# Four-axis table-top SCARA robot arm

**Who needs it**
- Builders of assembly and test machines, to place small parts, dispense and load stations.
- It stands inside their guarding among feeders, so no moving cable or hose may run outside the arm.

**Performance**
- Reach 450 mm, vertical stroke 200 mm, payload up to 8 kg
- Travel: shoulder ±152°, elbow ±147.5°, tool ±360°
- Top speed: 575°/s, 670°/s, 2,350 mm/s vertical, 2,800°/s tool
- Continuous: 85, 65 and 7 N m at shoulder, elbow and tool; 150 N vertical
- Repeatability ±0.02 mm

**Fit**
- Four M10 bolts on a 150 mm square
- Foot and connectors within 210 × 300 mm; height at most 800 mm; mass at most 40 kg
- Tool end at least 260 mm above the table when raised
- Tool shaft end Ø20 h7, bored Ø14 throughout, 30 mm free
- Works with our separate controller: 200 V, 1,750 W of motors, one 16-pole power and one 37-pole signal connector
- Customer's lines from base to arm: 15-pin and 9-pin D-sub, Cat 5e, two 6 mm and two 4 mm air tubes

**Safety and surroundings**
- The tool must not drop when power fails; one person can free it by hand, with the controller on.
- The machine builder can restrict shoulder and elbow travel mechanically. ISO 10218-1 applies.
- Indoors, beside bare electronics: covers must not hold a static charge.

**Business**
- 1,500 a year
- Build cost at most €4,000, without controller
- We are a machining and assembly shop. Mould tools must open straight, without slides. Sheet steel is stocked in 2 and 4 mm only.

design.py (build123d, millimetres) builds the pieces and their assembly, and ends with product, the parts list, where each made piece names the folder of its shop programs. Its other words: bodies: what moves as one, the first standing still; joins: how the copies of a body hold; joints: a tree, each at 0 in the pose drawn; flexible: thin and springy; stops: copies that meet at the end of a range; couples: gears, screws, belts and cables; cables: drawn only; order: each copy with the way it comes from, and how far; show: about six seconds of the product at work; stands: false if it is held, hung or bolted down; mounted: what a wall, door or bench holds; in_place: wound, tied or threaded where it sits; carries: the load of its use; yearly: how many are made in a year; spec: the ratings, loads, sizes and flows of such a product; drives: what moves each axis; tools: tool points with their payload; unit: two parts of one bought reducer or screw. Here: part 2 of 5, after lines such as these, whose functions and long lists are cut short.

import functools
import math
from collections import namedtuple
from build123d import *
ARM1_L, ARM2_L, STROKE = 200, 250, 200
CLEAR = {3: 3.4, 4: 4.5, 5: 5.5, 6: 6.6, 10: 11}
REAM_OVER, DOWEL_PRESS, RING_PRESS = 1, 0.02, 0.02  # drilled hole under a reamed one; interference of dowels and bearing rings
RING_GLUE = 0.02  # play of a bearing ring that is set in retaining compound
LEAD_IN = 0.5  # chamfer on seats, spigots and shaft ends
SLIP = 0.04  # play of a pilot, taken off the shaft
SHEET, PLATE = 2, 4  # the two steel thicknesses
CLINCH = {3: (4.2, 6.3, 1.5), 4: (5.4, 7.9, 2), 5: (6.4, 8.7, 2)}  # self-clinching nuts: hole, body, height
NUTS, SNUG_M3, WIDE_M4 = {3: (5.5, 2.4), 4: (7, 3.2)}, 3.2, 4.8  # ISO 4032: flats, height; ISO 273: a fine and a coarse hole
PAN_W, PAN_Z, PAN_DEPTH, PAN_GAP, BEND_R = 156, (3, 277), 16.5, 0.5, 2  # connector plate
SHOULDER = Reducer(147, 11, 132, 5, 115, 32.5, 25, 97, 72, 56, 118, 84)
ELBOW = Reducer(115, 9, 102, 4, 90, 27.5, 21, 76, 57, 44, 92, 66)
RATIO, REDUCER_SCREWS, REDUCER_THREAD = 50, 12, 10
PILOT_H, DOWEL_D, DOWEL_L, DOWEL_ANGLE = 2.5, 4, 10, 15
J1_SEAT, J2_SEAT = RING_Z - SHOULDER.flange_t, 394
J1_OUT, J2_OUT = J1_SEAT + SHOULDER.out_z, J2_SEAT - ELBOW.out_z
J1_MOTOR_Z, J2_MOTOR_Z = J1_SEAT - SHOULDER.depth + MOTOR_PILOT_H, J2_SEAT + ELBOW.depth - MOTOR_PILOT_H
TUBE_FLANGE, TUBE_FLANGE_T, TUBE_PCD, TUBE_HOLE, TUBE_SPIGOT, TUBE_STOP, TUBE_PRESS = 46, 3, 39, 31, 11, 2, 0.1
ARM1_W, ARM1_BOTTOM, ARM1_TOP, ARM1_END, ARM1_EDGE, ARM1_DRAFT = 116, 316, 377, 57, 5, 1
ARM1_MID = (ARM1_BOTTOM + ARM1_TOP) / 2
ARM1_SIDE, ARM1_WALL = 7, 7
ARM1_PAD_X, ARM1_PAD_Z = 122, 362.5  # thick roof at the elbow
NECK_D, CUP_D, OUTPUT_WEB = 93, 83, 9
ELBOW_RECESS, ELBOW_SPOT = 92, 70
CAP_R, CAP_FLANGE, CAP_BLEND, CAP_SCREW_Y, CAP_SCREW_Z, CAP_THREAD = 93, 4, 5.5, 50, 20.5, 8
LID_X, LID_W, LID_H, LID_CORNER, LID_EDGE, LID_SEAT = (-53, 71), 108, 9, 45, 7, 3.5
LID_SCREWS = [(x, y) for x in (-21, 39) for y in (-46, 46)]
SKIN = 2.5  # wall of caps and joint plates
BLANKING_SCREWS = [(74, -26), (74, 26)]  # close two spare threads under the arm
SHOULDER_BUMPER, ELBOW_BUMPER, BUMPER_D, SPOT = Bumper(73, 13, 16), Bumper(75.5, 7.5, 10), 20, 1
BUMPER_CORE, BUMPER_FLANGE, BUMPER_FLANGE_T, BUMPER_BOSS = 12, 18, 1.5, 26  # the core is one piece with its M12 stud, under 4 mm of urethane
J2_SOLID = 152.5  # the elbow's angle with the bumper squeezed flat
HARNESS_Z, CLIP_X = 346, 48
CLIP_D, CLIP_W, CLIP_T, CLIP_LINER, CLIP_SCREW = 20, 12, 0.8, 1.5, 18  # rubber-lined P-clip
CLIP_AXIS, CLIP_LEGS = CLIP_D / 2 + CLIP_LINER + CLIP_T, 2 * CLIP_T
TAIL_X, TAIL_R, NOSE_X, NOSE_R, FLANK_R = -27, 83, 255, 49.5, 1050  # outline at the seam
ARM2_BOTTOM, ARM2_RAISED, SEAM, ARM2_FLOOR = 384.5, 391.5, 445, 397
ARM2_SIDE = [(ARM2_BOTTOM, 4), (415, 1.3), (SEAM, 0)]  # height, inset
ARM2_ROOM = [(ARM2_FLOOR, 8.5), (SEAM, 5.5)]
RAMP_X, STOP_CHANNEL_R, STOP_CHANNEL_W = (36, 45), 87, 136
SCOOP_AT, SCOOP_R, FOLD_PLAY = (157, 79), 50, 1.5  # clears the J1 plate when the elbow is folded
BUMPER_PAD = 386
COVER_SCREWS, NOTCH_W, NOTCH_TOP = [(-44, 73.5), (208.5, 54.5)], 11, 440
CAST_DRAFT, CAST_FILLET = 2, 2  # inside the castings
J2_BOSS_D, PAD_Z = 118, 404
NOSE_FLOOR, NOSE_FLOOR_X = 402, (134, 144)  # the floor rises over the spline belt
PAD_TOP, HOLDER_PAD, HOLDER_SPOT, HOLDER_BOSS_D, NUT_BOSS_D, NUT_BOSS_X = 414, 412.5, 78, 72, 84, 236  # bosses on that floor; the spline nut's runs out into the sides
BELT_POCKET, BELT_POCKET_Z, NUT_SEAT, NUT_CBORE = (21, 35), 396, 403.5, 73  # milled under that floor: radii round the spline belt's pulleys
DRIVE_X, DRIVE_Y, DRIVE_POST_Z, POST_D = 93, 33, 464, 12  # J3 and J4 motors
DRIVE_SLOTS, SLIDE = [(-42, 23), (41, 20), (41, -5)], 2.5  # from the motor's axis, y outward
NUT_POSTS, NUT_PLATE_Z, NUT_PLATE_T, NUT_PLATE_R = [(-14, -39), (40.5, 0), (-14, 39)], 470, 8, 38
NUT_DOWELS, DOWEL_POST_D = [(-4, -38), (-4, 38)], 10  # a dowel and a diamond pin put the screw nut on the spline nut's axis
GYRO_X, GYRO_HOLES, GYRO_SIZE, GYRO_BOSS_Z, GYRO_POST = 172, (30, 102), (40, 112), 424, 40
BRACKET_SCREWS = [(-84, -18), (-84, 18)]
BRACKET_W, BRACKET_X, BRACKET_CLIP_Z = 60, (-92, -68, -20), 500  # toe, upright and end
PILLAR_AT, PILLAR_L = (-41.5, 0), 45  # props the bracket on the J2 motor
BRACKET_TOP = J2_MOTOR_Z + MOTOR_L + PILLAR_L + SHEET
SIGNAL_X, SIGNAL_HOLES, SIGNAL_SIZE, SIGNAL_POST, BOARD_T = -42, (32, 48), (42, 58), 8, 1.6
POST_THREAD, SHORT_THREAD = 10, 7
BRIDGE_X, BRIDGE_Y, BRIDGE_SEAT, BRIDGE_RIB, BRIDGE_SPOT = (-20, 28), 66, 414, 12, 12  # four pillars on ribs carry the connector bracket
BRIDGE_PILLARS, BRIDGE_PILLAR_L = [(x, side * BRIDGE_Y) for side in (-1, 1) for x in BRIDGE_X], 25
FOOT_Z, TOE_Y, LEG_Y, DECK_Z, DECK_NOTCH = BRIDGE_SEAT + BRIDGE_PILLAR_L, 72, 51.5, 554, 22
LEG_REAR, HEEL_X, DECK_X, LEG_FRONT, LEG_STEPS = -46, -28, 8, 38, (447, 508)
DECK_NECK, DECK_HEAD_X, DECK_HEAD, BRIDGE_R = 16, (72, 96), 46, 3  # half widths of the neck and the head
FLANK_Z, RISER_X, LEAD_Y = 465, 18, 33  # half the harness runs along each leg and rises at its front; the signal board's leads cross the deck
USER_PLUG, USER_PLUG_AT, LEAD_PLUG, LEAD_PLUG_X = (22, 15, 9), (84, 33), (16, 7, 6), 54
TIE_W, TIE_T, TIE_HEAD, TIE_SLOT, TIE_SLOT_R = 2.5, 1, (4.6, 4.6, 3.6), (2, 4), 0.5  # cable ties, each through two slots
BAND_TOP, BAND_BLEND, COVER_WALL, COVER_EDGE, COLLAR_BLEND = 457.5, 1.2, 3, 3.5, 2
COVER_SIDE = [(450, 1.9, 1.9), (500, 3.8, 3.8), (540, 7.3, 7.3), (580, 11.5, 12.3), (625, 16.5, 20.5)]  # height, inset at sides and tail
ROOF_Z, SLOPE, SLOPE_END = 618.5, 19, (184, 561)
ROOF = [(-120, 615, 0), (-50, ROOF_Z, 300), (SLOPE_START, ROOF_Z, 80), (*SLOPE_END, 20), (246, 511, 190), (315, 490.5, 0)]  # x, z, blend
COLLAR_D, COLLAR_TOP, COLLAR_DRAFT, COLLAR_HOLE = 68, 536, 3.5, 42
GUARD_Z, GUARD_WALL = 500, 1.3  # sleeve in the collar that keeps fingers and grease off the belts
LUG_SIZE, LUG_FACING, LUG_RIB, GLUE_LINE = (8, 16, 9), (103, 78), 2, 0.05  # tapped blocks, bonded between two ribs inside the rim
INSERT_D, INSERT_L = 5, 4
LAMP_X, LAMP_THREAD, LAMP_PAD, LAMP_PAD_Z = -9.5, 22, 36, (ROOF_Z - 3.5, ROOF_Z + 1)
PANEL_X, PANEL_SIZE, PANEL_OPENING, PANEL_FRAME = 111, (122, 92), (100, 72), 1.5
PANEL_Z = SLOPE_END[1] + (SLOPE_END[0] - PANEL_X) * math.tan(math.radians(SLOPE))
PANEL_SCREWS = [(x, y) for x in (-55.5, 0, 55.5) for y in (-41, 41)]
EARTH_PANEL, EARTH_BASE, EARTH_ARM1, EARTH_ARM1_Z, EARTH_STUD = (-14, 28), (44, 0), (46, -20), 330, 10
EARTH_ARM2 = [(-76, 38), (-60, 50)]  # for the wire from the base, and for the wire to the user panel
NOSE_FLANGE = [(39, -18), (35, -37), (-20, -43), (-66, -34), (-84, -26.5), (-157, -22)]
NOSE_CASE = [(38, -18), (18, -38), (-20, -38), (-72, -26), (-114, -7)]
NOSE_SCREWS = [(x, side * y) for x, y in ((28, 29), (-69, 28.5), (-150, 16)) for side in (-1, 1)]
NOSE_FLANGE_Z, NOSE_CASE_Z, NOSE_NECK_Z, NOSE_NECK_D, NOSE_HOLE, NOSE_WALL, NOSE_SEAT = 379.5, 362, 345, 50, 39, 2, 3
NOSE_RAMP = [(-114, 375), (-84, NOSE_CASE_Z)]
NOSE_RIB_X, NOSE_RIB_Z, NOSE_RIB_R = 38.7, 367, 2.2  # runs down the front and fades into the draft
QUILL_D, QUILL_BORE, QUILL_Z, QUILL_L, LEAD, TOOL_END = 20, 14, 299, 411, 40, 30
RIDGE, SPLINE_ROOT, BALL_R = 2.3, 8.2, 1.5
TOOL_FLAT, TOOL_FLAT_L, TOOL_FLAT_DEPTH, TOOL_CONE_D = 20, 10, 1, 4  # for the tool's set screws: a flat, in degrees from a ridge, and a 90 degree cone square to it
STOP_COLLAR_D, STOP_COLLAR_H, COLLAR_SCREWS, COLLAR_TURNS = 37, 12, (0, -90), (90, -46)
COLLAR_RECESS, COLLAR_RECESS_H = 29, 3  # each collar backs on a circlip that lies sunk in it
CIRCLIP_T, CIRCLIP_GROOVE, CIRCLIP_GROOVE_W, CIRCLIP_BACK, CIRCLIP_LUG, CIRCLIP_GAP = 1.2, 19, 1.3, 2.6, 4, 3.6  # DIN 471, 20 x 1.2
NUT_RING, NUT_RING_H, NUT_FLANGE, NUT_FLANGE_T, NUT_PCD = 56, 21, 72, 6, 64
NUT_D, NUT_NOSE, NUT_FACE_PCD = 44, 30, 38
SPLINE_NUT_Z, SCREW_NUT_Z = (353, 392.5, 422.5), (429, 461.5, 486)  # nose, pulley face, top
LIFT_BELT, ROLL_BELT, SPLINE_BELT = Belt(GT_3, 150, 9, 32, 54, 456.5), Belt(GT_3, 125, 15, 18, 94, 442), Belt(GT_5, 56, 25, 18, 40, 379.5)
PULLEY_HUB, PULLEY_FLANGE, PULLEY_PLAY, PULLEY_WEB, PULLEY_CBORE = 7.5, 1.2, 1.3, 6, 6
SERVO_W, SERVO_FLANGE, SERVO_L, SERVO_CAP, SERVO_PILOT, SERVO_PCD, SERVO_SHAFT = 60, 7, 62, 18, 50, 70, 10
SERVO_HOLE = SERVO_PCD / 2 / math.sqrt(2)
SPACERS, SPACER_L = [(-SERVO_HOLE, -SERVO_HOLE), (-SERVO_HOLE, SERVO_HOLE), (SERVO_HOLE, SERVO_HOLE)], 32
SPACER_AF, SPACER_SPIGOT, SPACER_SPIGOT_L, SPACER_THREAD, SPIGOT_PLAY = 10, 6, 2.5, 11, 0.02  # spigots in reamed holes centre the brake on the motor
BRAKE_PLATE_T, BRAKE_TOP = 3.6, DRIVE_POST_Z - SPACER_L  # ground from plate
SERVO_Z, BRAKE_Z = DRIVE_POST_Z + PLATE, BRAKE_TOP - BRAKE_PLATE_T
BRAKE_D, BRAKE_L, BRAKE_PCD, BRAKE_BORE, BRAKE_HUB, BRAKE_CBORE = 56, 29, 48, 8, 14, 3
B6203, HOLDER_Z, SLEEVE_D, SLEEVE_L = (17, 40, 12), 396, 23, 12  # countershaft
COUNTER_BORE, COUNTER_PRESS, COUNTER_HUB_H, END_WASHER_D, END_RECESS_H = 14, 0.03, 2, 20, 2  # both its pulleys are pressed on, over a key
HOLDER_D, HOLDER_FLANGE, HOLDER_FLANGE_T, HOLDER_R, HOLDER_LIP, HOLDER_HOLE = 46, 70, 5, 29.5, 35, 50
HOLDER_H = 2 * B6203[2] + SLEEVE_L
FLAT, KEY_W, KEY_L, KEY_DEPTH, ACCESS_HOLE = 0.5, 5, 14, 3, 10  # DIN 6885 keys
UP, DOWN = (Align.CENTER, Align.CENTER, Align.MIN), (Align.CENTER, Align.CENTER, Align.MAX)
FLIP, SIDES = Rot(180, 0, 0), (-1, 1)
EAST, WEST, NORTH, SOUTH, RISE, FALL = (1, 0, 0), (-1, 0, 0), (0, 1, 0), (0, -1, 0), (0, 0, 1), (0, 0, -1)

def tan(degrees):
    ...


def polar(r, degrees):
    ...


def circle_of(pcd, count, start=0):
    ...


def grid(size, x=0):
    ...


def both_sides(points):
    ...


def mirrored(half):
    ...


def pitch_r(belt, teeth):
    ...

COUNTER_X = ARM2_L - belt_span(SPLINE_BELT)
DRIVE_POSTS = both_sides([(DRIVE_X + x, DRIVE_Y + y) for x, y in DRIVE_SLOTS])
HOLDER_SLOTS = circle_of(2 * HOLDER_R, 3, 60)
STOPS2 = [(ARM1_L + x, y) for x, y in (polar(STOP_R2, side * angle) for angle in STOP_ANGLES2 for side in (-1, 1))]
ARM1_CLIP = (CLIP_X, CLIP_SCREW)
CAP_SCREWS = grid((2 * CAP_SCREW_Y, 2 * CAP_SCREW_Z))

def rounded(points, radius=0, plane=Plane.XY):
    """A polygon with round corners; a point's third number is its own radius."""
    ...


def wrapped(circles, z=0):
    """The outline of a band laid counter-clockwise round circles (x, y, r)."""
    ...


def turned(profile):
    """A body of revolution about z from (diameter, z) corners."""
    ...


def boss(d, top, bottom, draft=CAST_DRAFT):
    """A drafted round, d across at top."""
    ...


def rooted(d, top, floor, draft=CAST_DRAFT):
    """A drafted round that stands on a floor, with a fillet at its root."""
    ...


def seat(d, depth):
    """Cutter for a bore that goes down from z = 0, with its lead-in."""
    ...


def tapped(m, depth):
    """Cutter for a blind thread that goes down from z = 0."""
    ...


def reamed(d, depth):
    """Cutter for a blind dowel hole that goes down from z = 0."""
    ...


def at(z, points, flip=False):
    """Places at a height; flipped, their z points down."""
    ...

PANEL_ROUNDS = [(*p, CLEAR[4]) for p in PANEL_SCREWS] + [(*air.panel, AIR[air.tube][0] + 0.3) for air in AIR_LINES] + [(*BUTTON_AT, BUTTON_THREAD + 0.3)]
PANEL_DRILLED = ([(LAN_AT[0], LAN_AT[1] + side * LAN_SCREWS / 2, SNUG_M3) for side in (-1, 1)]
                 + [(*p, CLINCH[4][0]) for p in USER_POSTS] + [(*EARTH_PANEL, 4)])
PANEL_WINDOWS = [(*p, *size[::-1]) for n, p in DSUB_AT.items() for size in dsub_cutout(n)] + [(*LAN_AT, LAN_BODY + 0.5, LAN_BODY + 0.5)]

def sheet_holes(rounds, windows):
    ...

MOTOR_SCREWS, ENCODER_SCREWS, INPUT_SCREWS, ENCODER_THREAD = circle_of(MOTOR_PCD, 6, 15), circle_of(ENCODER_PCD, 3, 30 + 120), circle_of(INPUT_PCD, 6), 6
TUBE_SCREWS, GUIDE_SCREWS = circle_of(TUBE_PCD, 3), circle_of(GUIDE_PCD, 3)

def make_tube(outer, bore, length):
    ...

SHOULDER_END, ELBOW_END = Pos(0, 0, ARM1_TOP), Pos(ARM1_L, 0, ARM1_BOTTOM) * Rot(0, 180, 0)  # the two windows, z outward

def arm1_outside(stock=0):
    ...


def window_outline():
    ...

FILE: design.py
def arm1_room(reach=1, stock=0):
    """The sand core: the hollow with its four mouths, each reach longer; it leaves stock on the earth boss."""
    floor, roof, half = ARM1_BOTTOM + ARM1_WALL, ARM1_TOP - ARM1_WALL, ARM1_W / 2 - ARM1_SIDE
    left, right = -ARM1_END - reach, ARM1_L + ARM1_END + reach
    with BuildPart() as room:
        extrude(rounded([(left, floor), (right, floor), (right, ARM1_PAD_Z), (ARM1_PAD_X, ARM1_PAD_Z), (ARM1_PAD_X - 20, roof), (left, roof)], plane=Plane.XZ), half, both=True)
        fillet([e for e in room.edges() if e.bounding_box().size.X > 1], 4)
        for x, length in ((left, reach + 16), (right - reach - 16, reach + 16)):  # corner blocks for the caps' screws
            with BuildSketch(Plane.YZ.offset(x)):
                with Locations(*[(1.12 * y, ARM1_MID + 1.3 * z) for y, z in CAP_SCREWS]):
                    RectangleRounded(23, 23, 5)
            extrude(amount=length, mode=Mode.SUBTRACT)
        with Locations((SHOULDER_BUMPER.x, 0)):
            add(boss(BUMPER_BOSS, ARM1_BOTTOM + SPOT + SHOULDER_BUMPER.stud, floor - 1, 10), mode=Mode.SUBTRACT)
        with Locations(ARM1_CLIP):
            add(boss(14, HARNESS_Z - CLIP_AXIS, floor - 1, 10), mode=Mode.SUBTRACT)
        with Locations(EARTH_ARM1):
            add(boss(10 - 2 * stock * tan(10), EARTH_ARM1_Z + stock, floor - 1, 10), mode=Mode.SUBTRACT)
        for end in (SHOULDER_END, ELBOW_END):
            extrude(end * window_outline().moved(Pos(0, 0, reach)), -reach - ARM1_WALL - 1)
    return room.part


def spigot(d):
    return turned([(0, 0), (d - SLIP, 0), (d - SLIP, PILOT_H - LEAD_IN), (d - SLIP - 2 * LEAD_IN, PILOT_H), (0, PILOT_H)])


OUTPUT_FACES = [(SHOULDER, Pos(0, 0, J1_OUT) * FLIP), (ELBOW, Pos(ARM1_L, 0, J2_OUT))]  # z toward the reducer
OUTPUT_DOWEL = {size: polar(size.out_pcd / 2, -DOWEL_ANGLE) for size in (SHOULDER, ELBOW)}
CAP_FACES = [Pos(0, 0, ARM1_MID) * Rot(0, 0, 180), Pos(ARM1_L, 0, ARM1_MID)]
CAP_SEATS = [Pos(ARM1_END, y, z) * Rot(0, 90, 0) for y, z in CAP_SCREWS]


def make_arm1():
    with BuildPart() as arm:
        add(arm1_outside())
        add(arm1_room(), mode=Mode.SUBTRACT)
        with Locations((0, 0, J1_OUT + OUTPUT_WEB)):
            Cylinder(CUP_D / 2, ARM1_MID - J1_OUT, align=UP, mode=Mode.SUBTRACT)
        with Locations((ARM1_L, 0, ARM1_TOP)):
            add(seat(ELBOW_RECESS, ARM1_TOP - J2_OUT), mode=Mode.SUBTRACT)
        with Locations((ARM1_L, 0, J2_OUT - OUTPUT_WEB)):
            Cylinder(ELBOW_SPOT / 2, 5, align=DOWN, mode=Mode.SUBTRACT)
        for size, face in OUTPUT_FACES:
            with Locations(face):
                add(spigot(size.pilot))
                with Locations(Pos(0, 0, -OUTPUT_WEB) * FLIP):
                    add(seat(TUBE_HOLE, OUTPUT_WEB + PILOT_H), mode=Mode.SUBTRACT)
                with Locations(*at(PILOT_H, TUBE_SCREWS)):
                    Hole(3 / 2, OUTPUT_WEB + PILOT_H)
                with PolarLocations(size.out_pcd / 2, REDUCER_SCREWS):
                    Hole(CLEAR[size.screw] / 2, OUTPUT_WEB)
                with Locations(OUTPUT_DOWEL[size]):
                    add(reamed(DOWEL_D - DOWEL_PRESS, DOWEL_L / 2), mode=Mode.SUBTRACT)
        with Locations(*[end * Pos(x, y) for end in (SHOULDER_END, ELBOW_END) for x, y in LID_SCREWS], *at(ARM1_BOTTOM, BLANKING_SCREWS, flip=True)):
            Hole(4 / 2, ARM1_WALL + 1)
        with Locations(*[face * place for face in CAP_FACES for place in CAP_SEATS]):
            add(tapped(4, CAP_THREAD), mode=Mode.SUBTRACT)
        with Locations(Pos(SHOULDER_BUMPER.x, 0, ARM1_BOTTOM) * FLIP):
            CounterBoreHole(BUMPER_CORE / 2, BUMPER_D / 2 + 1, SPOT, SPOT + SHOULDER_BUMPER.stud)
        with Locations(*at(ARM1_TOP, STOPS2)):
            Hole(8 / 2, ARM1_TOP - ARM1_PAD_Z)
        with Locations((*ARM1_CLIP, ARM1_BOTTOM)):
            Cylinder(5 / 2, HARNESS_Z - CLIP_AXIS - ARM1_BOTTOM, align=UP, mode=Mode.SUBTRACT)
        with Locations((*EARTH_ARM1, EARTH_ARM1_Z)):
            add(tapped(4, SHORT_THREAD), mode=Mode.SUBTRACT)
    return arm.part


def cap_dome(wall=0):
    """The end cap's bulge about the joint's axis; less wall, the room in it."""
    start = ARM1_END + (-1 if wall else CAP_FLANGE - 1)
    with BuildPart() as dome:
        with BuildSketch(Plane.XZ) as section:
            with BuildLine():
                root, tip = (ARM1_END - 7, 29.5 - wall), (CAP_R - 2.5 - wall, 25 - wall)
                Polyline((tip[0], -tip[1]), (root[0], -root[1]), root, tip)
                ThreePointArc(tip, (CAP_R - wall, 0), (tip[0], -tip[1]))
            make_face()
            fillet(section.vertices().group_by(Axis.X)[-1], 8 - wall)
        revolve(axis=Axis.Z)
        plan = [(start, -55 + wall, 0), (80 - wall / 2, -52.5 + wall, 14 - wall), (CAP_R + 22 - wall, -10, 0)]
        extrude(rounded(plan + [(x, -y, r) for x, y, r in reversed(plan)]), 40, both=True, mode=Mode.INTERSECT)
        fillet([e for e in dome.edges(Select.NEW) if e.center().X > start + 0.5], CAP_BLEND - wall)
        for y, z in CAP_SCREWS:  # screw pockets
            with BuildSketch(Plane.YZ.offset(ARM1_END - 2)):
                with Locations((y + math.copysign(10, y), z + math.copysign(10, z))):
                    RectangleRounded(29 + 2 * wall, 29 + 2 * wall, 4.5 + wall)
            extrude(amount=40, taper=-1.5, mode=Mode.SUBTRACT)
    return dome.part


def cap_outside():
    with BuildPart() as cap:
        with BuildSketch(Plane.YZ.offset(ARM1_END)):
            RectangleRounded(ARM1_W - 1.5, ARM1_TOP - ARM1_BOTTOM - 1, ARM1_EDGE)
        extrude(amount=CAP_FLANGE, taper=1)
        fillet(cap.edges().group_by(Axis.X)[-1], 1.2)
        add(cap_dome())
    return cap.part


def make_end_cap():
    with BuildPart() as cap:
        add(cap_outside())
        add(cap_dome(SKIN), mode=Mode.SUBTRACT)
        with Locations(*CAP_SEATS):
            Cylinder(CLEAR[4] / 2, CAP_FLANGE, align=UP, mode=Mode.SUBTRACT)
    return cap.part


def lid_dome(wall=0):
    with BuildPart() as dome:
        with BuildSketch():
            with Locations((sum(LID_X) / 2, 0)):
                RectangleRounded(LID_X[1] - LID_X[0] - 2 * wall, LID_W - 2 * wall, LID_CORNER - wall)
        extrude(amount=LID_H - wall, taper=1)
        fillet(dome.edges().group_by(Axis.Z)[-1], LID_EDGE - wall)
        for x, y in LID_SCREWS:  # screw dimples, and the bosses under them
            with BuildSketch(Plane.XY.offset(0 if wall else LID_SEAT)):
                SlotCenterPoint((x, y + math.copysign(8, y)), (x, y), 8.5 + 2 * wall, rotation=0)
            extrude(amount=LID_H, taper=-3, mode=Mode.SUBTRACT)
    return dome.part


def make_joint_plate():
    with BuildPart() as lid:
        add(lid_dome())
        add(lid_dome(SKIN), mode=Mode.SUBTRACT)
        with Locations(*LID_SCREWS):
            Hole(CLEAR[4] / 2)
    return lid.part


# ================================================================ arm 2
def arm2_outline(z, inset, tail_inset=None):
    """Four tangent arcs: tail, flanks and nose."""
    tail = Vector(TAIL_X + (tail_inset or inset) - inset, 0)
    nose, a, b = Vector(NOSE_X, 0), FLANK_R - TAIL_R, FLANK_R - NOSE_R
    along = (a**2 - b**2 + (nose.X - tail.X) ** 2) / (2 * (nose.X - tail.X))
    centre = Vector(tail.X + along, -math.sqrt(a**2 - along**2))
    p, m, q = (centre + (toward - centre).normalized() * (FLANK_R - inset) for toward in (tail, (tail + nose) / 2, nose))
    other = lambda point: (point.X, -point.Y)
    with BuildSketch(Plane.XY.offset(z)) as outline:
        with BuildLine():
            ThreePointArc(q, m, p)
            ThreePointArc(p, (tail.X - TAIL_R + inset, 0), other(p))
            ThreePointArc(other(p), other(m), other(q))
            ThreePointArc(other(q), (nose.X + NOSE_R - inset, 0), q)
        make_face()
    return outline.sketch.face()


def notch(x, y, z, grow=0):
    """The outline of a groove from a cover screw out through the side."""
    with BuildSketch(Plane.XY.offset(z)) as outline:
        SlotCenterPoint((x, y + math.copysign(10, y)), (x, y), NOTCH_W + 2 * grow)
    return outline.sketch.face()


def fold_relief():
    """Room for the rounded top of the J1 plate, with the elbow hard on either stop."""
    with BuildPart() as relief:
        with BuildSketch(Plane.XY.offset(ARM1_TOP + LID_H + FOLD_PLAY)):
            with Locations(*[Rot(0, 0, side * J2_SOLID) * Pos(sum(LID_X) / 2 - ARM1_L, 0) for side in (-1, 1)]):
                RectangleRounded(LID_X[1] - LID_X[0] - 4, LID_W - 4, LID_CORNER - 2)
        extrude(amount=-LID_H / 2, taper=-10)
    return relief.part


@functools.cache
def arm2_outside():
    with BuildPart() as stop_channel:  # the J2 stop bolts pass here
        add(boss(2 * STOP_CHANNEL_R, ARM2_RAISED, ARM2_BOTTOM - 1, 10))
        Box(ARM2_L, STOP_CHANNEL_W, 2 * SEAM, mode=Mode.INTERSECT)
    with BuildPart() as arm:
        loft([arm2_outline(z, inset) for z, inset in ARM2_SIDE])
        extrude(rounded([(-120, ARM2_BOTTOM - 1), (RAMP_X[1] + 1.3, ARM2_BOTTOM - 1), (RAMP_X[0], ARM2_RAISED), (-120, ARM2_RAISED)], plane=Plane.XZ), 100, both=True, mode=Mode.SUBTRACT)
        add(stop_channel.part, mode=Mode.SUBTRACT)
        with Locations(*both_sides([SCOOP_AT])):
            add(boss(2 * SCOOP_R, ARM2_RAISED + 0.5, ARM2_BOTTOM - 1, 10), mode=Mode.SUBTRACT)
        add(fold_relief(), mode=Mode.SUBTRACT)
        with Locations((ELBOW_BUMPER.x, 0)):
            add(boss(BUMPER_BOSS, BUMPER_PAD, ARM2_RAISED + 1, 10))
        for x, y in both_sides(COVER_SCREWS):
            extrude(notch(x, y, NOTCH_TOP), ARM2_BOTTOM - NOTCH_TOP - 1, taper=-1, mode=Mode.SUBTRACT)
    return arm.part


GYRO_POSTS, LOW_BOSSES = grid(GYRO_HOLES, GYRO_X), BRACKET_SCREWS + EARTH_ARM2
NUT_POSTS_AT, NUT_DOWELS_AT = ([(ARM2_L + x, y) for x, y in points] for points in (NUT_POSTS, NUT_DOWELS))


def arm2_insides(stock=0):
    """What stands on the floor, higher by stock where it is faced."""
    low, grow = ARM2_FLOOR - 1, -2 * stock * tan(CAST_DRAFT)
    with BuildPart() as insides:
        add(rooted(J2_BOSS_D + grow, J2_MOTOR_Z + stock, ARM2_FLOOR))
        with Locations(*GYRO_POSTS):
            add(rooted(10 + grow, GYRO_BOSS_Z + stock, NOSE_FLOOR))
        with Locations(*LOW_BOSSES):
            add(rooted(11 + grow, PAD_Z + stock, ARM2_FLOOR))
        with Locations(*DRIVE_POSTS):
            add(boss(POST_D + grow, DRIVE_POST_Z + stock, low, 1.5))
        with Locations(*NUT_POSTS_AT):
            add(boss(POST_D + grow, NUT_PLATE_Z + stock, PAD_TOP - 1, 1.5))
        with Locations(*NUT_DOWELS_AT):
            add(boss(DOWEL_POST_D + grow, NUT_PLATE_Z + stock, PAD_TOP - 1, 1.5))
    return insides.part


@functools.cache
def arm2_room():
    (floor, low), (seam, high) = ARM2_ROOM
    top = seam + 1
    with BuildPart() as room:
        loft([arm2_outline(floor, low), arm2_outline(top, high - (low - high) * (top - seam) / (seam - floor))])
        fillet(room.edges().group_by(Axis.Z)[0], 3)
        steps = [(NUT_BOSS_X + 1, PAD_TOP, 0), (NUT_BOSS_X, NOSE_FLOOR, 0), (NOSE_FLOOR_X[1], NOSE_FLOOR, 5)]
        extrude(rounded([(NOSE_FLOOR_X[0], floor - 1, 0), (NOSE_X + NOSE_R, floor - 1, 0), (NOSE_X + NOSE_R, PAD_TOP, 0), *steps], plane=Plane.XZ), 100, both=True, mode=Mode.SUBTRACT)
        for x, d in ((COUNTER_X, HOLDER_BOSS_D), (ARM2_L, NUT_BOSS_D)):
            with Locations((x, 0)):
                add(rooted(d, PAD_TOP, NOSE_FLOOR), mode=Mode.SUBTRACT)
        for x, y in both_sides(COVER_SCREWS):  # walls round the grooves
            extrude(notch(x, y, floor - 1, 6.5), top - floor + 2, taper=CAST_DRAFT, mode=Mode.SUBTRACT)
        for x, y in NUT_POSTS + NUT_DOWELS:  # webs that tie the nut plate's posts to the side
            with BuildSketch(Plane.XY.offset(floor - 1)):
                SlotCenterPoint((ARM2_L + x + 10 * (y == 0), 1.25 * y), (ARM2_L + x, y), POST_D + 5.5)
            extrude(amount=top - floor + 2, taper=1.5, mode=Mode.SUBTRACT)
        for x, y in (DRIVE_POSTS[1], DRIVE_POSTS[4]):  # and the front motor posts
            extrude(notch(x, y, floor - 1), top - floor + 2, taper=CAST_DRAFT, mode=Mode.SUBTRACT)
        with BuildSketch(Plane.XY.offset(floor - 1)):  # ribs from the J2 boss to the sides
            for x in BRIDGE_X:
                with Locations((x, 0)):
                    Rectangle(BRIDGE_RIB, 2 * TAIL_R)
        extrude(amount=BRIDGE_SEAT + SPOT - floor + 1, taper=CAST_DRAFT, mode=Mode.SUBTRACT)
    return room.part


NUT_SCREWS, NOSE_THREAD = circle_of(NUT_PCD, 4, 45), 6


def belt_pocket():
    return wrapped([(x, 0, r) for x, r in zip((COUNTER_X, ARM2_L), BELT_POCKET)], BELT_POCKET_Z)


def make_arm2():
    with BuildPart() as arm:
        add(arm2_outside())
        add(arm2_room(), mode=Mode.SUBTRACT)
        add(arm2_insides())
        with Locations(Pos(0, 0, J2_SEAT) * FLIP):  # J2 reducer
            Cylinder(ELBOW.flange / 2 + 0.5, J2_SEAT - ARM2_BOTTOM, align=UP, mode=Mode.SUBTRACT)
            add(seat(ELBOW.body, J2_MOTOR_Z - J2_SEAT), mode=Mode.SUBTRACT)
            with PolarLocations(ELBOW.pcd / 2, REDUCER_SCREWS):
                add(tapped(4, REDUCER_THREAD), mode=Mode.SUBTRACT)
        extrude(belt_pocket(), ARM2_BOTTOM - BELT_POCKET_Z, mode=Mode.SUBTRACT)
        with Locations(Pos(ARM2_L, 0, NUT_SEAT) * FLIP):  # spline nut
            Cylinder(NUT_CBORE / 2, NUT_SEAT - ARM2_BOTTOM, align=UP, mode=Mode.SUBTRACT)
            add(seat(NUT_RING, PAD_TOP - NUT_SEAT), mode=Mode.SUBTRACT)
            with Locations(*NUT_SCREWS):
                Hole(4 / 2, PAD_TOP - NUT_SEAT)
        with Locations(*at(NUT_PLATE_Z, NUT_DOWELS_AT)):
            add(reamed(DOWEL_D - DOWEL_PRESS, DOWEL_L / 2), mode=Mode.SUBTRACT)
        with Locations((COUNTER_X, 0, HOLDER_PAD)):  # countershaft
            Cylinder(HOLDER_SPOT / 2, PAD_TOP - HOLDER_PAD, align=UP, mode=Mode.SUBTRACT)
            Hole(HOLDER_HOLE / 2, HOLDER_PAD - ARM2_BOTTOM)
            with Locations(*HOLDER_SLOTS):
                add(tapped(4, POST_THREAD), mode=Mode.SUBTRACT)
        with Locations(*at(J2_MOTOR_Z, MOTOR_SCREWS), *at(DRIVE_POST_Z, DRIVE_POSTS), *at(NUT_PLATE_Z, NUT_POSTS_AT)):
            add(tapped(4, POST_THREAD), mode=Mode.SUBTRACT)
        with Locations(*at(BRIDGE_SEAT, BRIDGE_PILLARS)):
            Cylinder(BRIDGE_SPOT / 2, SPOT, align=UP, mode=Mode.SUBTRACT)
        with Locations(*at(PAD_Z, LOW_BOSSES), *at(BRIDGE_SEAT, BRIDGE_PILLARS)):
            add(tapped(4, SHORT_THREAD), mode=Mode.SUBTRACT)
        with Locations(*at(GYRO_BOSS_Z, GYRO_POSTS)):
            add(tapped(3, SHORT_THREAD), mode=Mode.SUBTRACT)
        with Locations(*at(ARM2_BOTTOM, [(ARM2_L + x, y) for x, y in NOSE_SCREWS], flip=True)):
            add(tapped(3, NOSE_THREAD), mode=Mode.SUBTRACT)
        with Locations(Pos(ELBOW_BUMPER.x, 0, BUMPER_PAD) * FLIP):
            CounterBoreHole(BUMPER_CORE / 2, BUMPER_D / 2 + 1, SPOT, ARM2_FLOOR - BUMPER_PAD)
        with Locations(*at(SEAM, both_sides(COVER_SCREWS))):
            Hole(WIDE_M4 / 2, SEAM - NOTCH_TOP)
    return arm.part


PANEL = Pos(PANEL_X, 0, PANEL_Z) * Rot(0, SLOPE, 0)  # the slope under the user panel


@functools.cache
def cover_dome(wall=0):
    """Sides, roof and quill collar; less wall, the room under them."""
    low = SEAM - 1 if wall else COVER_SIDE[0][0]
    with BuildPart() as dome:
        loft([arm2_outline(low if k == 0 else z, side + wall, tail + wall) for k, (z, side, tail) in enumerate(COVER_SIDE)])
        above = rounded(ROOF + [(ROOF[-1][0], 700, 0), (ROOF[0][0], 700, 0)], plane=Plane.XZ)
        extrude(offset(above, wall, mode=Mode.PRIVATE) if wall else above, 100, both=True, mode=Mode.SUBTRACT)
        sides = dome.faces().filter_by(GeomType.BSPLINE).edges()
        fillet([e for e in set(sides) if e.bounding_box().min.Z > BAND_TOP], COVER_EDGE - wall / 2)
        with BuildPart(mode=Mode.PRIVATE) as collar:
            with Locations((ARM2_L, 0)):
                add(boss(COLLAR_D - 2 * wall, COLLAR_TOP - wall, 480, COLLAR_DRAFT))
            fillet(collar.edges().sort_by(Axis.Z)[-1], 1.5)
        add(collar.part)
        root = [e for face in dome.faces().filter_by(GeomType.CONE) for e in face.edges() if e.geom_type not in (GeomType.CIRCLE, GeomType.LINE)]
        fillet(root, COLLAR_BLEND + wall / 2)
    return dome.part


def cover_band(wall=0):
    with BuildPart() as band:
        loft([arm2_outline(SEAM - wall / 3, wall), arm2_outline(BAND_TOP - wall, wall + 0.15)])
        if not wall:
            fillet(band.faces().sort_by(Axis.Z)[-1].edges(), BAND_BLEND)
    return band.part


LUGS = [Pos(x, side * y, SEAM) * Rot(0, 0, side * facing) for side in (-1, 1) for (x, y), facing in zip(COVER_SCREWS, LUG_FACING)]  # x toward the wall


def make_cover_lug():
    with BuildPart() as lug:
        Box(*LUG_SIZE, align=UP)
        Hole(4 / 2)
    return lug.part


def lug_land():
    """A flat inside the band for a lug's glue, between two ribs that place the lug."""
    face, height = LUG_SIZE[0] / 2 + GLUE_LINE, BAND_TOP - SEAM
    with BuildPart() as land:
        with BuildSketch(Plane.XY.offset(height)):
            with Locations((face - LUG_RIB, 0)):
                Rectangle(LUG_RIB + 4, LUG_SIZE[1] + 2 * LUG_RIB, align=(Align.MIN, Align.CENTER))
            Rectangle(2 * face, LUG_SIZE[1] + 2 * GLUE_LINE, mode=Mode.SUBTRACT)
        extrude(amount=-height - 2, taper=0.6)
    return land.part


def panel_frame():
    with BuildPart() as frame:
        with BuildSketch(Plane(PANEL).offset(0.5 - COVER_WALL)):
            RectangleRounded(PANEL_SIZE[0] + 6, PANEL_SIZE[1] + 6, 6)
        extrude(amount=-PANEL_FRAME - 0.5, taper=45)
    return frame.part


def cover_openings():
    with BuildPart() as openings:
        with BuildSketch(Plane.XY.offset(PANEL_Z - 30)):
            with Locations((PANEL_X, 0)):
                RectangleRounded(PANEL_OPENING[0] + 1, PANEL_OPENING[1] + 1, 5)
        extrude(amount=55, taper=1)
        with Locations((LAMP_X, 0, ROOF_Z - 2)):
            Cylinder(LAMP_THREAD / 2 + 0.2, 8)
        with Locations((ARM2_L, 0)):
            add(boss(COLLAR_HOLE, COLLAR_TOP + 1, GUARD_Z - 1, 0.6))
    return openings.part


def cover_outside():
    with BuildPart() as cover:
        add([cover_dome(), cover_band()])
        with Locations((LAMP_X, 0)):
            add(boss(LAMP_PAD, LAMP_PAD_Z[1], ROOF_Z - 1, 0))
    return cover.part


def cover_room():
    with BuildPart() as room:
        add([cover_dome(COVER_WALL), cover_band(COVER_WALL)])
        add(panel_frame(), mode=Mode.SUBTRACT)
        with Locations((LAMP_X, 0)):
            add(boss(LAMP_PAD - 2, ROOF_Z, LAMP_PAD_Z[0], 0), mode=Mode.SUBTRACT)
        with Locations((ARM2_L, 0)):
            add(boss(COLLAR_HOLE + 2 * GUARD_WALL + 0.8, GUARD_Z, COLLAR_TOP, 0.6), mode=Mode.SUBTRACT)
        with Locations(*LUGS):
            add(lug_land(), mode=Mode.SUBTRACT)
    return room.part


def make_cover():
    with BuildPart() as cover:
        add(cover_outside())
        add(cover_room(), mode=Mode.SUBTRACT)
        add(cover_openings(), mode=Mode.SUBTRACT)
        with Locations(*[PANEL * Pos(x, y) for x, y in PANEL_SCREWS]):
            Hole(INSERT_D / 2, COVER_WALL + PANEL_FRAME + 1)
    return cover.part


def nose_dome(wall=0):
    """Flange, belt case and neck under the nose; less wall, the room in them."""
    flange, case = (rounded(mirrored(half), r, Plane.XY.offset(ARM2_BOTTOM)) for half, r in ((NOSE_FLANGE, 6), (NOSE_CASE, 8)))
    if wall:
        flange, case = (offset(face, -wall, mode=Mode.PRIVATE) for face in (flange, case))
    with BuildPart() as dome:
        extrude(case.moved(Pos(0, 0, -1)), NOSE_CASE_Z + wall - ARM2_BOTTOM + 1, taper=4)
        (x0, z0), (x1, z1) = NOSE_RAMP
        extrude(rounded([(x0 - 5, z0 + 2 + 1.1 * wall), (x1 + 5, z1 - 2 + 1.1 * wall), (x0 - 5, z1 - 2)], plane=Plane.XZ), 50, both=True, mode=Mode.SUBTRACT)
        extrude(flange, NOSE_FLANGE_Z + wall - ARM2_BOTTOM, taper=1)
        add(boss(NOSE_NECK_D - 2 * wall, NOSE_NECK_Z + wall, NOSE_CASE_Z + wall + 1, 2))
        fillet(dome.edges().sort_by(Axis.Z)[0], 1)
        if not wall:
            with Locations((NOSE_RIB_X - NOSE_RIB_R, 0, NOSE_FLANGE_Z + 1)):
                Cone(NOSE_RIB_R / 10, NOSE_RIB_R, NOSE_FLANGE_Z + 1 - NOSE_RIB_Z, align=DOWN)
        for x, y in NOSE_SCREWS:  # screw grooves, and the bosses over them
            with BuildSketch(Plane.XY.offset(ARM2_BOTTOM if wall else ARM2_BOTTOM - NOSE_SEAT)):
                SlotCenterPoint((x + max(x, 0) / 5, y + math.copysign(6, y)), (x, y), 7.5 + 2 * wall)
            extrude(amount=-25, taper=-1, mode=Mode.SUBTRACT)
    return dome.part

def make_nose_cover():
    with BuildPart() as cover:
        add(nose_dome())
        add(nose_dome(NOSE_WALL), mode=Mode.SUBTRACT)
        with Locations((0, 0, NOSE_NECK_Z)):
            Cylinder(NOSE_HOLE / 2, NOSE_WALL, align=UP, mode=Mode.SUBTRACT)
        with Locations(*at(ARM2_BOTTOM, NOSE_SCREWS)):
            Hole(CLEAR[3] / 2, NOSE_SEAT)
    return cover.part


PANEL_CORNER = 4


def make_user_panel():
    with BuildPart() as panel:
        with BuildSketch():
            RectangleRounded(*PANEL_SIZE, PANEL_CORNER)
        extrude(amount=SHEET)
        extrude(sheet_holes(PANEL_ROUNDS + PANEL_DRILLED, PANEL_WINDOWS), SHEET, mode=Mode.SUBTRACT)
    return panel.part


def make_harness_bracket():
    (toe, upright, end), r = BRACKET_X, BEND_R + SHEET
    section = [(toe, PAD_Z, 0), (upright + SHEET, PAD_Z, r), (upright + SHEET, BRACKET_TOP - SHEET, BEND_R), (end, BRACKET_TOP - SHEET, 0),
               (end, BRACKET_TOP, 0), (upright, BRACKET_TOP, r), (upright, PAD_Z + SHEET, BEND_R), (toe, PAD_Z + SHEET, 0)]
    with BuildPart() as bracket:
        extrude(rounded(section, plane=Plane.XZ), BRACKET_W / 2, both=True)
        with Locations(*at(PAD_Z + SHEET, BRACKET_SCREWS)):
            Hole(CLEAR[4] / 2, SHEET)
        with Locations(*at(BRACKET_TOP, grid(SIGNAL_HOLES, SIGNAL_X))):
            Hole(CLINCH[3][0] / 2, SHEET)
        with Locations((*PILLAR_AT, BRACKET_TOP)):
            Hole(CLEAR[4] / 2, SHEET)
        with Locations(Pos(upright + SHEET, CLIP_SCREW, BRACKET_CLIP_Z) * Rot(0, 90, 0)):
            Hole(CLINCH[5][0] / 2, SHEET)
    return bracket.part


def on_deck(x, y):
    """A place for a tie: z stands off the sheet, and the lines run along y."""
    return Pos(x, y, DECK_Z) * Rot(0, 0, -90)


def on_leg(side, x, z, along, inside=False):
    out = Vector(0, -side if inside else side, 0)
    return Location(Plane((x, side * (LEG_Y - SHEET * inside), z), x_dir=Vector(along).cross(out), z_dir=out))


Tie = namedtuple("Tie", "width height corner places")  # the room in its loop
TIES = {"Bundle tie": Tie(12, 12, 4, [on_leg(side, x, z, along) for x, z, along in ((-40, FLANK_Z, EAST), (RISER_X, 496, RISE)) for side in SIDES]),
        "Lead tie": Tie(7, 6.5, 3, [on_leg(side, -33, 502, RISE, True) for side in SIDES] + [on_deck(18, side * LEAD_Y) for side in SIDES]),
        "Small tie": Tie(3, 3, 1.2, [on_leg(side, 31, 470, FALL, True) for side in SIDES] + [on_leg(-1, 14, 516, EAST, True), on_deck(88, -14)]),
        "LAN tie": Tie(5, 5, 2.2, [on_deck(88, 14)]),
        "User plug tie": Tie(*USER_PLUG[1:], 0.1, [on_deck(USER_PLUG_AT[0], side * USER_PLUG_AT[1]) for side in SIDES]),
        "Lead plug tie": Tie(2 * LEAD_PLUG[1], LEAD_PLUG[2], 0.1, [on_deck(LEAD_PLUG_X, 0)])}
TIE_SLOTS = [place * Pos(side * (tie.width + TIE_SLOT[0]) / 2, 0) for tie in TIES.values() for place in tie.places for side in SIDES]
LEG = [(HEEL_X, FOOT_Z, 0), (LEG_FRONT, FOOT_Z, 0), (LEG_FRONT, DECK_Z, 0), (DECK_X, DECK_Z, 0), (DECK_X, LEG_STEPS[1]), (LEG_REAR, LEG_STEPS[1]), (LEG_REAR, LEG_STEPS[0]), (HEEL_X, LEG_STEPS[0], 0)]
TONGUE = [(LEG_FRONT - 1, DECK_NECK, 0), (DECK_HEAD_X[0], DECK_NECK), (DECK_HEAD_X[0], DECK_HEAD), (DECK_HEAD_X[1], DECK_HEAD)]


def make_connector_bracket():
    r, inner, under = BEND_R + SHEET, LEG_Y - SHEET, DECK_Z - SHEET
    top, bottom = [(TOE_Y, FOOT_Z + SHEET, 0), (LEG_Y, FOOT_Z + SHEET, BEND_R), (LEG_Y, DECK_Z, r)], [(inner, under, BEND_R), (inner, FOOT_Z, r), (TOE_Y, FOOT_Z, 0)]
    other = lambda points: [(-y, z, r) for y, z, r in reversed(points)]
    with BuildPart() as bracket:
        extrude(rounded(top + other(top) + other(bottom) + bottom, plane=Plane.YZ.offset(LEG_REAR)), LEG_FRONT - LEG_REAR)
        extrude(rounded(LEG, BRIDGE_R, Plane.XZ), TOE_Y, both=True, mode=Mode.INTERSECT)
        extrude(rounded(TONGUE + [(x, -y, *corner) for x, y, *corner in reversed(TONGUE)], BRIDGE_R, Plane.XY.offset(under)), SHEET)
        with Locations((0, 0, under)):  # the harness twists here as it leaves J2
            Cylinder(DECK_NOTCH, SHEET, align=UP, mode=Mode.SUBTRACT)
        with Locations(*at(FOOT_Z + SHEET, BRIDGE_PILLARS)):
            Hole(WIDE_M4 / 2, SHEET)
        with BuildSketch(*TIE_SLOTS):
            RectangleRounded(*TIE_SLOT, TIE_SLOT_R)
        extrude(amount=-SHEET, mode=Mode.SUBTRACT)
    return bracket.part


BOARD_R, BOARD_HOLE = 2, 3.2


def make_board(size, holes):
    with BuildPart() as board:
        with BuildSketch():
            RectangleRounded(*size, BOARD_R)
            with Locations(*grid(holes)):
                Circle(BOARD_HOLE / 2, mode=Mode.SUBTRACT)
        extrude(amount=BOARD_T)
    return board.part


def make_gyro_board():
    return make_board(GYRO_SIZE, GYRO_HOLES)


def make_signal_board():
    return make_board(SIGNAL_SIZE, SIGNAL_HOLES)


# ================================================================ lift and roll drives
MOTOR_PLATE = [(-31, -31), (31, -31), (50, -18), (50, 31), (-51, 31), (-51, 15), (-31, 15)]
MOTOR_PLATE_R, MOTOR_PLATE_THREAD = 4, (SERVO_HOLE, -SERVO_HOLE)
BRAKE_PLATE = [(*SPACERS[0], 6.5), (0, 0, BRAKE_D / 2 + 2), (*SPACERS[2], 6.5), (*SPACERS[1], 6.5)]
BRAKE_SCREWS = circle_of(BRAKE_PCD, 3)


def make_motor_plate():
    with BuildPart() as plate:
        extrude(rounded(MOTOR_PLATE, MOTOR_PLATE_R), PLATE)
        with BuildSketch():
            Circle(SERVO_PILOT / 2)
            with Locations(*SPACERS):
                Circle(SPACER_SPIGOT / 2)
            with Locations(MOTOR_PLATE_THREAD):
                Circle(4 / 2)
            with Locations(*DRIVE_SLOTS):
                SlotCenterToCenter(2 * SLIDE, CLEAR[4])
        extrude(amount=PLATE, mode=Mode.SUBTRACT)
    return plate.part


def make_brake_plate():
    """Carries the brake, whose disc rubs on the ground underside."""
    with BuildPart() as plate:
        extrude(wrapped(BRAKE_PLATE), BRAKE_PLATE_T)
        Hole(BRAKE_HUB / 2 + 1)
        with Locations(*SPACERS):
            Hole(SPACER_SPIGOT / 2)
        with Locations(*BRAKE_SCREWS):
            Hole(3 / 2)
    return plate.part


SPACER_END = [(SPACER_SPIGOT - 0.6, SPACER_SPIGOT_L), (SPACER_SPIGOT - SPIGOT_PLAY, SPACER_SPIGOT_L - 0.3), (SPACER_SPIGOT - SPIGOT_PLAY, 0)]  # from its shoulder


def make_brake_spacer():
    with BuildPart() as spacer:
        extrude(hexagon(SPACER_AF), SPACER_L)
        with Locations(FLIP, Pos(0, 0, SPACER_L)):
            add(turned([(0, SPACER_SPIGOT_L), *SPACER_END, (0, 0)]))
            with Locations((0, 0, SPACER_SPIGOT_L)):
                add(tapped(4, SPACER_THREAD), mode=Mode.SUBTRACT)
    return spacer.part


NUT_EARS = [[(*NUT_POSTS[0], 6.5), (*NUT_DOWELS[0], 5.5)], [(*NUT_POSTS[1], 6.5)], [(*NUT_DOWELS[1], 5.5), (*NUT_POSTS[2], 6.5)]]
NUT_PLATE = [circle for ear in NUT_EARS for circle in (*ear, (0, 0, NUT_PLATE_R))]  # three ears on a disc


def make_nut_plate():
    with BuildPart() as plate:
        extrude(wrapped(NUT_PLATE), NUT_PLATE_T)
        with Locations((0, 0, NUT_PLATE_T)):
            add(seat(NUT_RING, NUT_PLATE_T), mode=Mode.SUBTRACT)
        with Locations(*NUT_POSTS):
            Hole(CLEAR[4] / 2)
        with Locations(*NUT_DOWELS):
            Hole(DOWEL_D / 2)
        with Locations(*NUT_SCREWS):
            Hole(4 / 2)
    return plate.part


def pulley_r(belt, teeth):
    return pitch_r(belt, teeth) - belt.form.land


def toothed(belt, teeth, z=0):
    """The section of a GT pulley; one groove lies on x."""
    with BuildSketch(Plane.XY.offset(z)) as section:
        Circle(pulley_r(belt, teeth))
        with PolarLocations(pulley_r(belt, teeth) - belt.form.sink, teeth):
            Circle(belt.form.groove / 2, mode=Mode.SUBTRACT)
        fillet(section.vertices(), belt.form.tip)
    return section.sketch


def pulley_width(belt):
    return belt.width + 1


def nut_pulley(belt):
    """Screwed to a nut's face, which lies on z = 0; the pulley hangs below."""
    width = pulley_width(belt)
    with BuildPart() as pulley:
        extrude(toothed(belt, belt.large), -width)
        add(seat(NUT_NOSE, width), mode=Mode.SUBTRACT)
        with Locations(*at(-width, circle_of(NUT_FACE_PCD, 6), flip=True)):
            CounterBoreHole(CLEAR[3] / 2, PULLEY_CBORE / 2, width - PULLEY_WEB)
    return pulley.part


def make_screw_pulley():
    return nut_pulley(LIFT_BELT)


def make_spline_pulley():
    return nut_pulley(SPLINE_BELT)


KEYWAY_TO, COUNTER_PULLEY_L = COUNTER_BORE / 2 + KEY_W - KEY_DEPTH + 0.3, pulley_width(ROLL_BELT) + COUNTER_HUB_H


def make_counter_pulley():
    with BuildPart() as pulley:
        extrude(toothed(ROLL_BELT, ROLL_BELT.large), -pulley_width(ROLL_BELT))
        Cylinder(SLEEVE_D / 2, COUNTER_PULLEY_L, align=DOWN)
        Cylinder(END_WASHER_D / 2 + 0.5, END_RECESS_H, align=DOWN, mode=Mode.SUBTRACT)
        with Locations(Pos(0, 0, -COUNTER_PULLEY_L) * FLIP):
            add(seat(COUNTER_BORE, COUNTER_PULLEY_L), mode=Mode.SUBTRACT)
        Box(KEYWAY_TO, KEY_W, COUNTER_PULLEY_L, align=(Align.MIN, Align.CENTER, Align.MAX), mode=Mode.SUBTRACT)
        with Locations(*HOLDER_SLOTS):  # a key reaches the holder's screws through these
            Hole(ACCESS_HOLE / 2)
    return pulley.part


def pinion_length(belt):
    """Over the flanges."""
    return 2 * PULLEY_FLANGE + belt.width + PULLEY_PLAY


def pinion_middle(belt):
    """From a motor pulley's hub end to the middle of its teeth."""
    return PULLEY_HUB + pinion_length(belt) / 2


# the countershaft's heights count from the lower bearing's underside
COUNTER_COLLAR = SPLINE_BELT.z + pinion_length(SPLINE_BELT) / 2 - HOLDER_Z
COUNTER_FOOT, COUNTER_STEP = COUNTER_COLLAR - pinion_length(SPLINE_BELT), HOLDER_H - 0.5
COUNTER_TOP, COUNTER_THREAD = COUNTER_STEP + COUNTER_PULLEY_L - END_RECESS_H, 11
COUNTER_SEAT, COUNTER_JOURNAL = COUNTER_BORE + COUNTER_PRESS, B6203[0] + RING_PRESS / 2
KEYS_Z = (SPLINE_BELT.z - HOLDER_Z, (COUNTER_STEP + COUNTER_TOP) / 2)
COUNTER_UPPER = [(COUNTER_BORE - 1, COUNTER_TOP), (COUNTER_SEAT, COUNTER_TOP - 0.5), (COUNTER_SEAT, COUNTER_STEP), (B6203[0] - 1, COUNTER_STEP), (COUNTER_JOURNAL, COUNTER_STEP - 0.5),
                 (COUNTER_JOURNAL, 0), (SLEEVE_D, 0)]
COUNTER_LOWER = [(SLEEVE_D, COUNTER_COLLAR), (COUNTER_SEAT, COUNTER_COLLAR), (COUNTER_SEAT, COUNTER_FOOT + 0.5), (COUNTER_BORE - 1, COUNTER_FOOT)]


def make_countershaft():
    with BuildPart() as shaft:
        add(turned([(0, COUNTER_TOP), *COUNTER_UPPER, *COUNTER_LOWER, (0, COUNTER_FOOT)]))
        with Locations((0, 0, COUNTER_TOP)):
            add(tapped(5, COUNTER_THREAD), mode=Mode.SUBTRACT)
        with BuildSketch(Plane.YZ.offset(COUNTER_BORE / 2 - KEY_DEPTH)):
            with Locations(*[(0, z) for z in KEYS_Z]):
                SlotOverall(KEY_L, KEY_W, rotation=90)
        extrude(amount=KEY_W, mode=Mode.SUBTRACT)
    return shaft.part


HOLDER_SEAT = HOLDER_PAD - HOLDER_Z
HOLDER_OUTSIDE = [(HOLDER_D - 1, HOLDER_H), (HOLDER_D, HOLDER_H - 0.5), (HOLDER_D, HOLDER_SEAT + HOLDER_FLANGE_T), (HOLDER_FLANGE, HOLDER_SEAT + HOLDER_FLANGE_T),
                  (HOLDER_FLANGE, HOLDER_SEAT), (HOLDER_D, HOLDER_SEAT), (HOLDER_D, 0.5), (HOLDER_D - 1, 0)]
HOLDER_BEARING = [(B6203[1] + 0.6, 0), (B6203[1] + RING_GLUE, 0.3), (B6203[1] + RING_GLUE, B6203[2]), (HOLDER_LIP, B6203[2])]
HOLDER_INSIDE = HOLDER_BEARING + [(d, HOLDER_H - z) for d, z in reversed(HOLDER_BEARING)]
HOLDER_SLIDE = 1.5  # to tension the spline belt


def make_countershaft_holder():
    with BuildPart() as holder:
        add(turned(HOLDER_OUTSIDE + HOLDER_INSIDE))
        with BuildSketch(Plane.XY.offset(HOLDER_SEAT)):
            with Locations(*HOLDER_SLOTS):
                SlotCenterToCenter(2 * HOLDER_SLIDE, CLEAR[4])
        extrude(amount=HOLDER_FLANGE_T, mode=Mode.SUBTRACT)
    return holder.part


COLLAR_FLOOR = STOP_COLLAR_H - COLLAR_RECESS_H
COLLAR_OUTSIDE = [(STOP_COLLAR_D - 1, STOP_COLLAR_H), (STOP_COLLAR_D, STOP_COLLAR_H - 0.5), (STOP_COLLAR_D, 0.5), (STOP_COLLAR_D - 1, 0)]
COLLAR_INSIDE = [(QUILL_D + 1, 0), (QUILL_D, 0.5), (QUILL_D, COLLAR_FLOOR), (COLLAR_RECESS, COLLAR_FLOOR), (COLLAR_RECESS, STOP_COLLAR_H)]


def radial(r, degrees, z):
    """A place on a round face, z outward."""
    return Rot(0, 0, degrees) * Pos(r, 0, z) * Rot(0, 90, 0)


def make_stop_collar():
    with BuildPart() as collar:
        add(turned(COLLAR_OUTSIDE + COLLAR_INSIDE))
        with Locations(*[radial(STOP_COLLAR_D / 2, a, STOP_COLLAR_H / 2) for a in COLLAR_SCREWS]):
            Hole(4 / 2, STOP_COLLAR_D / 2)
    return collar.part


# ================================================================ bought units
def spline_section(play=0, z=0):
    """The quill's section: two ridges, on +x and -x, between four ball grooves."""
    with BuildSketch(Plane.XY.offset(z)) as section:
        Circle((QUILL_D - 0.02) / 2 + play)
        with Locations(*grid((2 * (SPLINE_ROOT + play) + 10, 2 * (RIDGE + play) + 10))):
            RectangleRounded(10, 10, BALL_R, mode=Mode.SUBTRACT)
    return section.sketch


def make_quill():
    """Ball screw spline shaft, two starts, right-handed; the tool end is 20 h7."""
    first, r = TOOL_END + STOP_COLLAR_H + 14, QUILL_D / 2 + 0.2
    half_turn = Edge.make_helix(LEAD, LEAD / 2, r)
    with BuildPart() as ball_track:
        with BuildSketch(Plane.XZ):
            with Locations((r, 0)):
                Ellipse(BALL_R, 1.15 * BALL_R)
        sweep(path=half_turn, is_frenet=True)
    with BuildPart() as quill:
        extrude(spline_section(), QUILL_L)
        for k in range(int((QUILL_L - STOP_COLLAR_H - first) / (LEAD / 2))):
            with Locations(*[Pos(0, 0, first + k * LEAD / 2) * Rot(0, 0, start) for start in (80, 260)]):
                add(ball_track.part, mode=Mode.SUBTRACT)
        Hole(QUILL_BORE / 2)
        with Locations(radial(QUILL_D / 2, TOOL_FLAT, TOOL_END / 2)):
            Box(TOOL_FLAT_L, QUILL_D, 2 * TOOL_FLAT_DEPTH, mode=Mode.SUBTRACT)
        with Locations(radial(QUILL_D / 2, TOOL_FLAT - 90, TOOL_END / 2)):
            Cone(0, TOOL_CONE_D / 2, TOOL_CONE_D / 2, align=DOWN, mode=Mode.SUBTRACT)
        with Locations((0, 0, TOOL_END + COLLAR_RECESS_H - CIRCLIP_GROOVE_W), (0, 0, QUILL_L - COLLAR_RECESS_H)):
            add(make_tube(QUILL_D + 1, CIRCLIP_GROOVE, CIRCLIP_GROOVE_W), mode=Mode.SUBTRACT)
    return quill.part


def make_circlip():
    inner, across = CIRCLIP_GROOVE / 2, (CIRCLIP_GAP + CIRCLIP_LUG) / 2
    with BuildPart() as ring:
        with BuildSketch() as flat:
            with Locations((0, 0.2 * CIRCLIP_BACK)):
                Circle(inner + 0.8 * CIRCLIP_BACK)  # off centre: the ring thins toward its lugs
            with Locations(*[(side * across, -0.6 * inner) for side in (-1, 1)]):
                Rectangle(CIRCLIP_LUG, inner + CIRCLIP_LUG, align=(Align.CENTER, Align.MAX))
            Circle(inner + CIRCLIP_LUG, mode=Mode.INTERSECT)
            Circle(inner, mode=Mode.SUBTRACT)
            Rectangle(CIRCLIP_GAP, inner + 2 * CIRCLIP_LUG, align=(Align.CENTER, Align.MAX), mode=Mode.SUBTRACT)
            fillet(flat.vertices(), 0.15 * CIRCLIP_BACK)
            with Locations(*[(side * across, -math.sqrt((inner + CIRCLIP_LUG / 2) ** 2 - across**2)) for side in (-1, 1)]):
                Circle(CIRCLIP_LUG / 4, mode=Mode.SUBTRACT)  # for the pliers
        extrude(amount=CIRCLIP_T)
    return ring.part


RACE_D = NUT_D + 5


def make_nut_bearing():
    """Flanged outer ring of a nut's two-row bearing; the flange seats on z = 0 and lies below it."""
    top = NUT_RING_H - NUT_FLANGE_T
    with BuildPart() as ring:
        add(turned([(NUT_D + 0.1, -NUT_FLANGE_T), (NUT_FLANGE, -NUT_FLANGE_T), (NUT_FLANGE, 0), (NUT_RING - SLIP, 0), (NUT_RING - SLIP, top - 0.5), (NUT_RING - 1, top), (NUT_D + 0.1, top),
                    (NUT_D + 0.1, top - 4), (RACE_D + 0.1, top - 4), (RACE_D + 0.1, 4 - NUT_FLANGE_T), (NUT_D + 0.1, 4 - NUT_FLANGE_T)]))
        with Locations(*NUT_SCREWS):
            Hole(CLEAR[4] / 2)
    return ring.part


def make_nut(heights, race, bore):
    """A ball nut; z = 0 is its pulley face, race the middle of its bearing."""
    nose, top, half = heights[0] - heights[1], heights[2] - heights[1], NUT_RING_H / 2 - 4.05
    race -= heights[1]
    with BuildPart() as nut:
        add(turned([(0, nose), (NUT_NOSE - 1, nose), (NUT_NOSE - SLIP, nose + 0.5), (NUT_NOSE - SLIP, 0), (NUT_D, 0), (NUT_D, race - half), (RACE_D, race - half), (RACE_D, race + half),
                    (NUT_D, race + half), (NUT_D, top - 3), (NUT_D - 6, top - 3), (NUT_D - 6, top), (0, top)]))
        extrude(bore, 100, both=True, mode=Mode.SUBTRACT)
        with Locations(*at(0, circle_of(NUT_FACE_PCD, 6), flip=True)):
            Hole(3 / 2, 8)
    return nut.part


def make_spline_nut():
    return make_nut(SPLINE_NUT_Z, NUT_SEAT - NUT_FLANGE_T + NUT_RING_H / 2, spline_section(0.04))


def make_screw_nut():
    with BuildSketch() as bore:
        Circle(QUILL_D / 2 + 0.04)
    return make_nut(SCREW_NUT_Z, NUT_PLATE_Z + NUT_PLATE_T + NUT_FLANGE_T - NUT_RING_H / 2, bore.sketch)


POWER_PLUG, SERVO_ENCODER_PLUG = (-SERVO_W / 2 - 4, 9, 56), (-SERVO_W / 2 - 1, -9, SERVO_L + 14)


def make_servo_case():
    """200 W servo motor; its flange lies on z = 0 and the shaft points down."""
    with BuildPart() as case:
        with BuildSketch():
            RectangleRounded(SERVO_W, SERVO_W, 4)
        extrude(amount=SERVO_L)
        with BuildSketch(Plane.XY.offset(SERVO_FLANGE)):
            with Locations(*grid((2 * SERVO_HOLE + 10, 2 * SERVO_HOLE + 10))):
                RectangleRounded(20, 20, 5)
        extrude(amount=SERVO_L, mode=Mode.SUBTRACT)
        Cylinder((SERVO_PILOT - SPIGOT_PLAY) / 2, 3, align=DOWN)
        with Locations(POWER_PLUG):
            Box(10, 14, 16, align=DOWN)
        with Locations(*grid((2 * SERVO_HOLE, 2 * SERVO_HOLE))):
            Hole(CLEAR[4] / 2)
        add(turned([(0, -3), (SERVO_SHAFT + 0.1, -3), (SERVO_SHAFT + 0.1, 12), (30.6, 12), (30.6, 50), (SERVO_SHAFT + 0.1, 50), (SERVO_SHAFT + 0.1, SERVO_L), (0, SERVO_L)]), mode=Mode.SUBTRACT)
    return case.part


def make_servo_encoder():
    with BuildPart() as cap:
        with BuildSketch(Plane.XY.offset(SERVO_L)):
            RectangleRounded(SERVO_W - 6, SERVO_W - 6, 16)
        extrude(amount=SERVO_CAP)
        chamfer(cap.edges().group_by(Axis.Z)[-1], 2)
        with Locations(SERVO_ENCODER_PLUG):
            Box(10, 12, 11, align=DOWN)
    return cap.part


def make_servo_rotor():
    """With a flat for the pulley, and a keyed end for the brake's hub."""
    step, end, d = BRAKE_TOP - SERVO_Z, BRAKE_Z - SERVO_Z - 10, SERVO_SHAFT - 0.02
    with BuildPart() as rotor:
        add(turned([(0, end), (BRAKE_BORE - 1, end), (BRAKE_BORE - 0.02, end + 0.5), (BRAKE_BORE - 0.02, step), (d - 1, step), (d, step + 0.5), (d, 12.1), (30, 12.1), (30, 49.9), (d, 49.9), (d, SERVO_L - 1), (0, SERVO_L - 1)]))
        with Locations((SERVO_SHAFT / 2, 0, step + 3)):
            Box(2 * FLAT, SERVO_SHAFT, 22, align=UP, mode=Mode.SUBTRACT)
        with Locations((BRAKE_BORE / 2, 0, end + 1)):
            Box(1.6, 1.96, 8, align=UP)
    return rotor.part


BRAKE_DISC, BRAKE_ARMATURE, BRAKE_GAP, BRAKE_SLEEVE, BRAKE_LEAD_Z = 5, 3, 0.15, 5.5, 15


def make_brake_body():
    """Coil and springs; z = 0 bolts to the brake plate."""
    low = BRAKE_DISC + BRAKE_ARMATURE + BRAKE_GAP
    with BuildPart() as body:
        with Locations((0, 0, low)):
            Cylinder(BRAKE_D / 2, BRAKE_L - low, align=UP)
        chamfer(body.edges().sort_by(Axis.Z)[-1], 0.5)
        with Locations(*BRAKE_SCREWS):
            Cylinder(BRAKE_SLEEVE / 2, low, align=UP)
        Hole(BRAKE_HUB / 2 + 0.5)
        with Locations(*at(BRAKE_L, BRAKE_SCREWS)):
            CounterBoreHole(3.2 / 2, 3, BRAKE_CBORE)
    return body.part
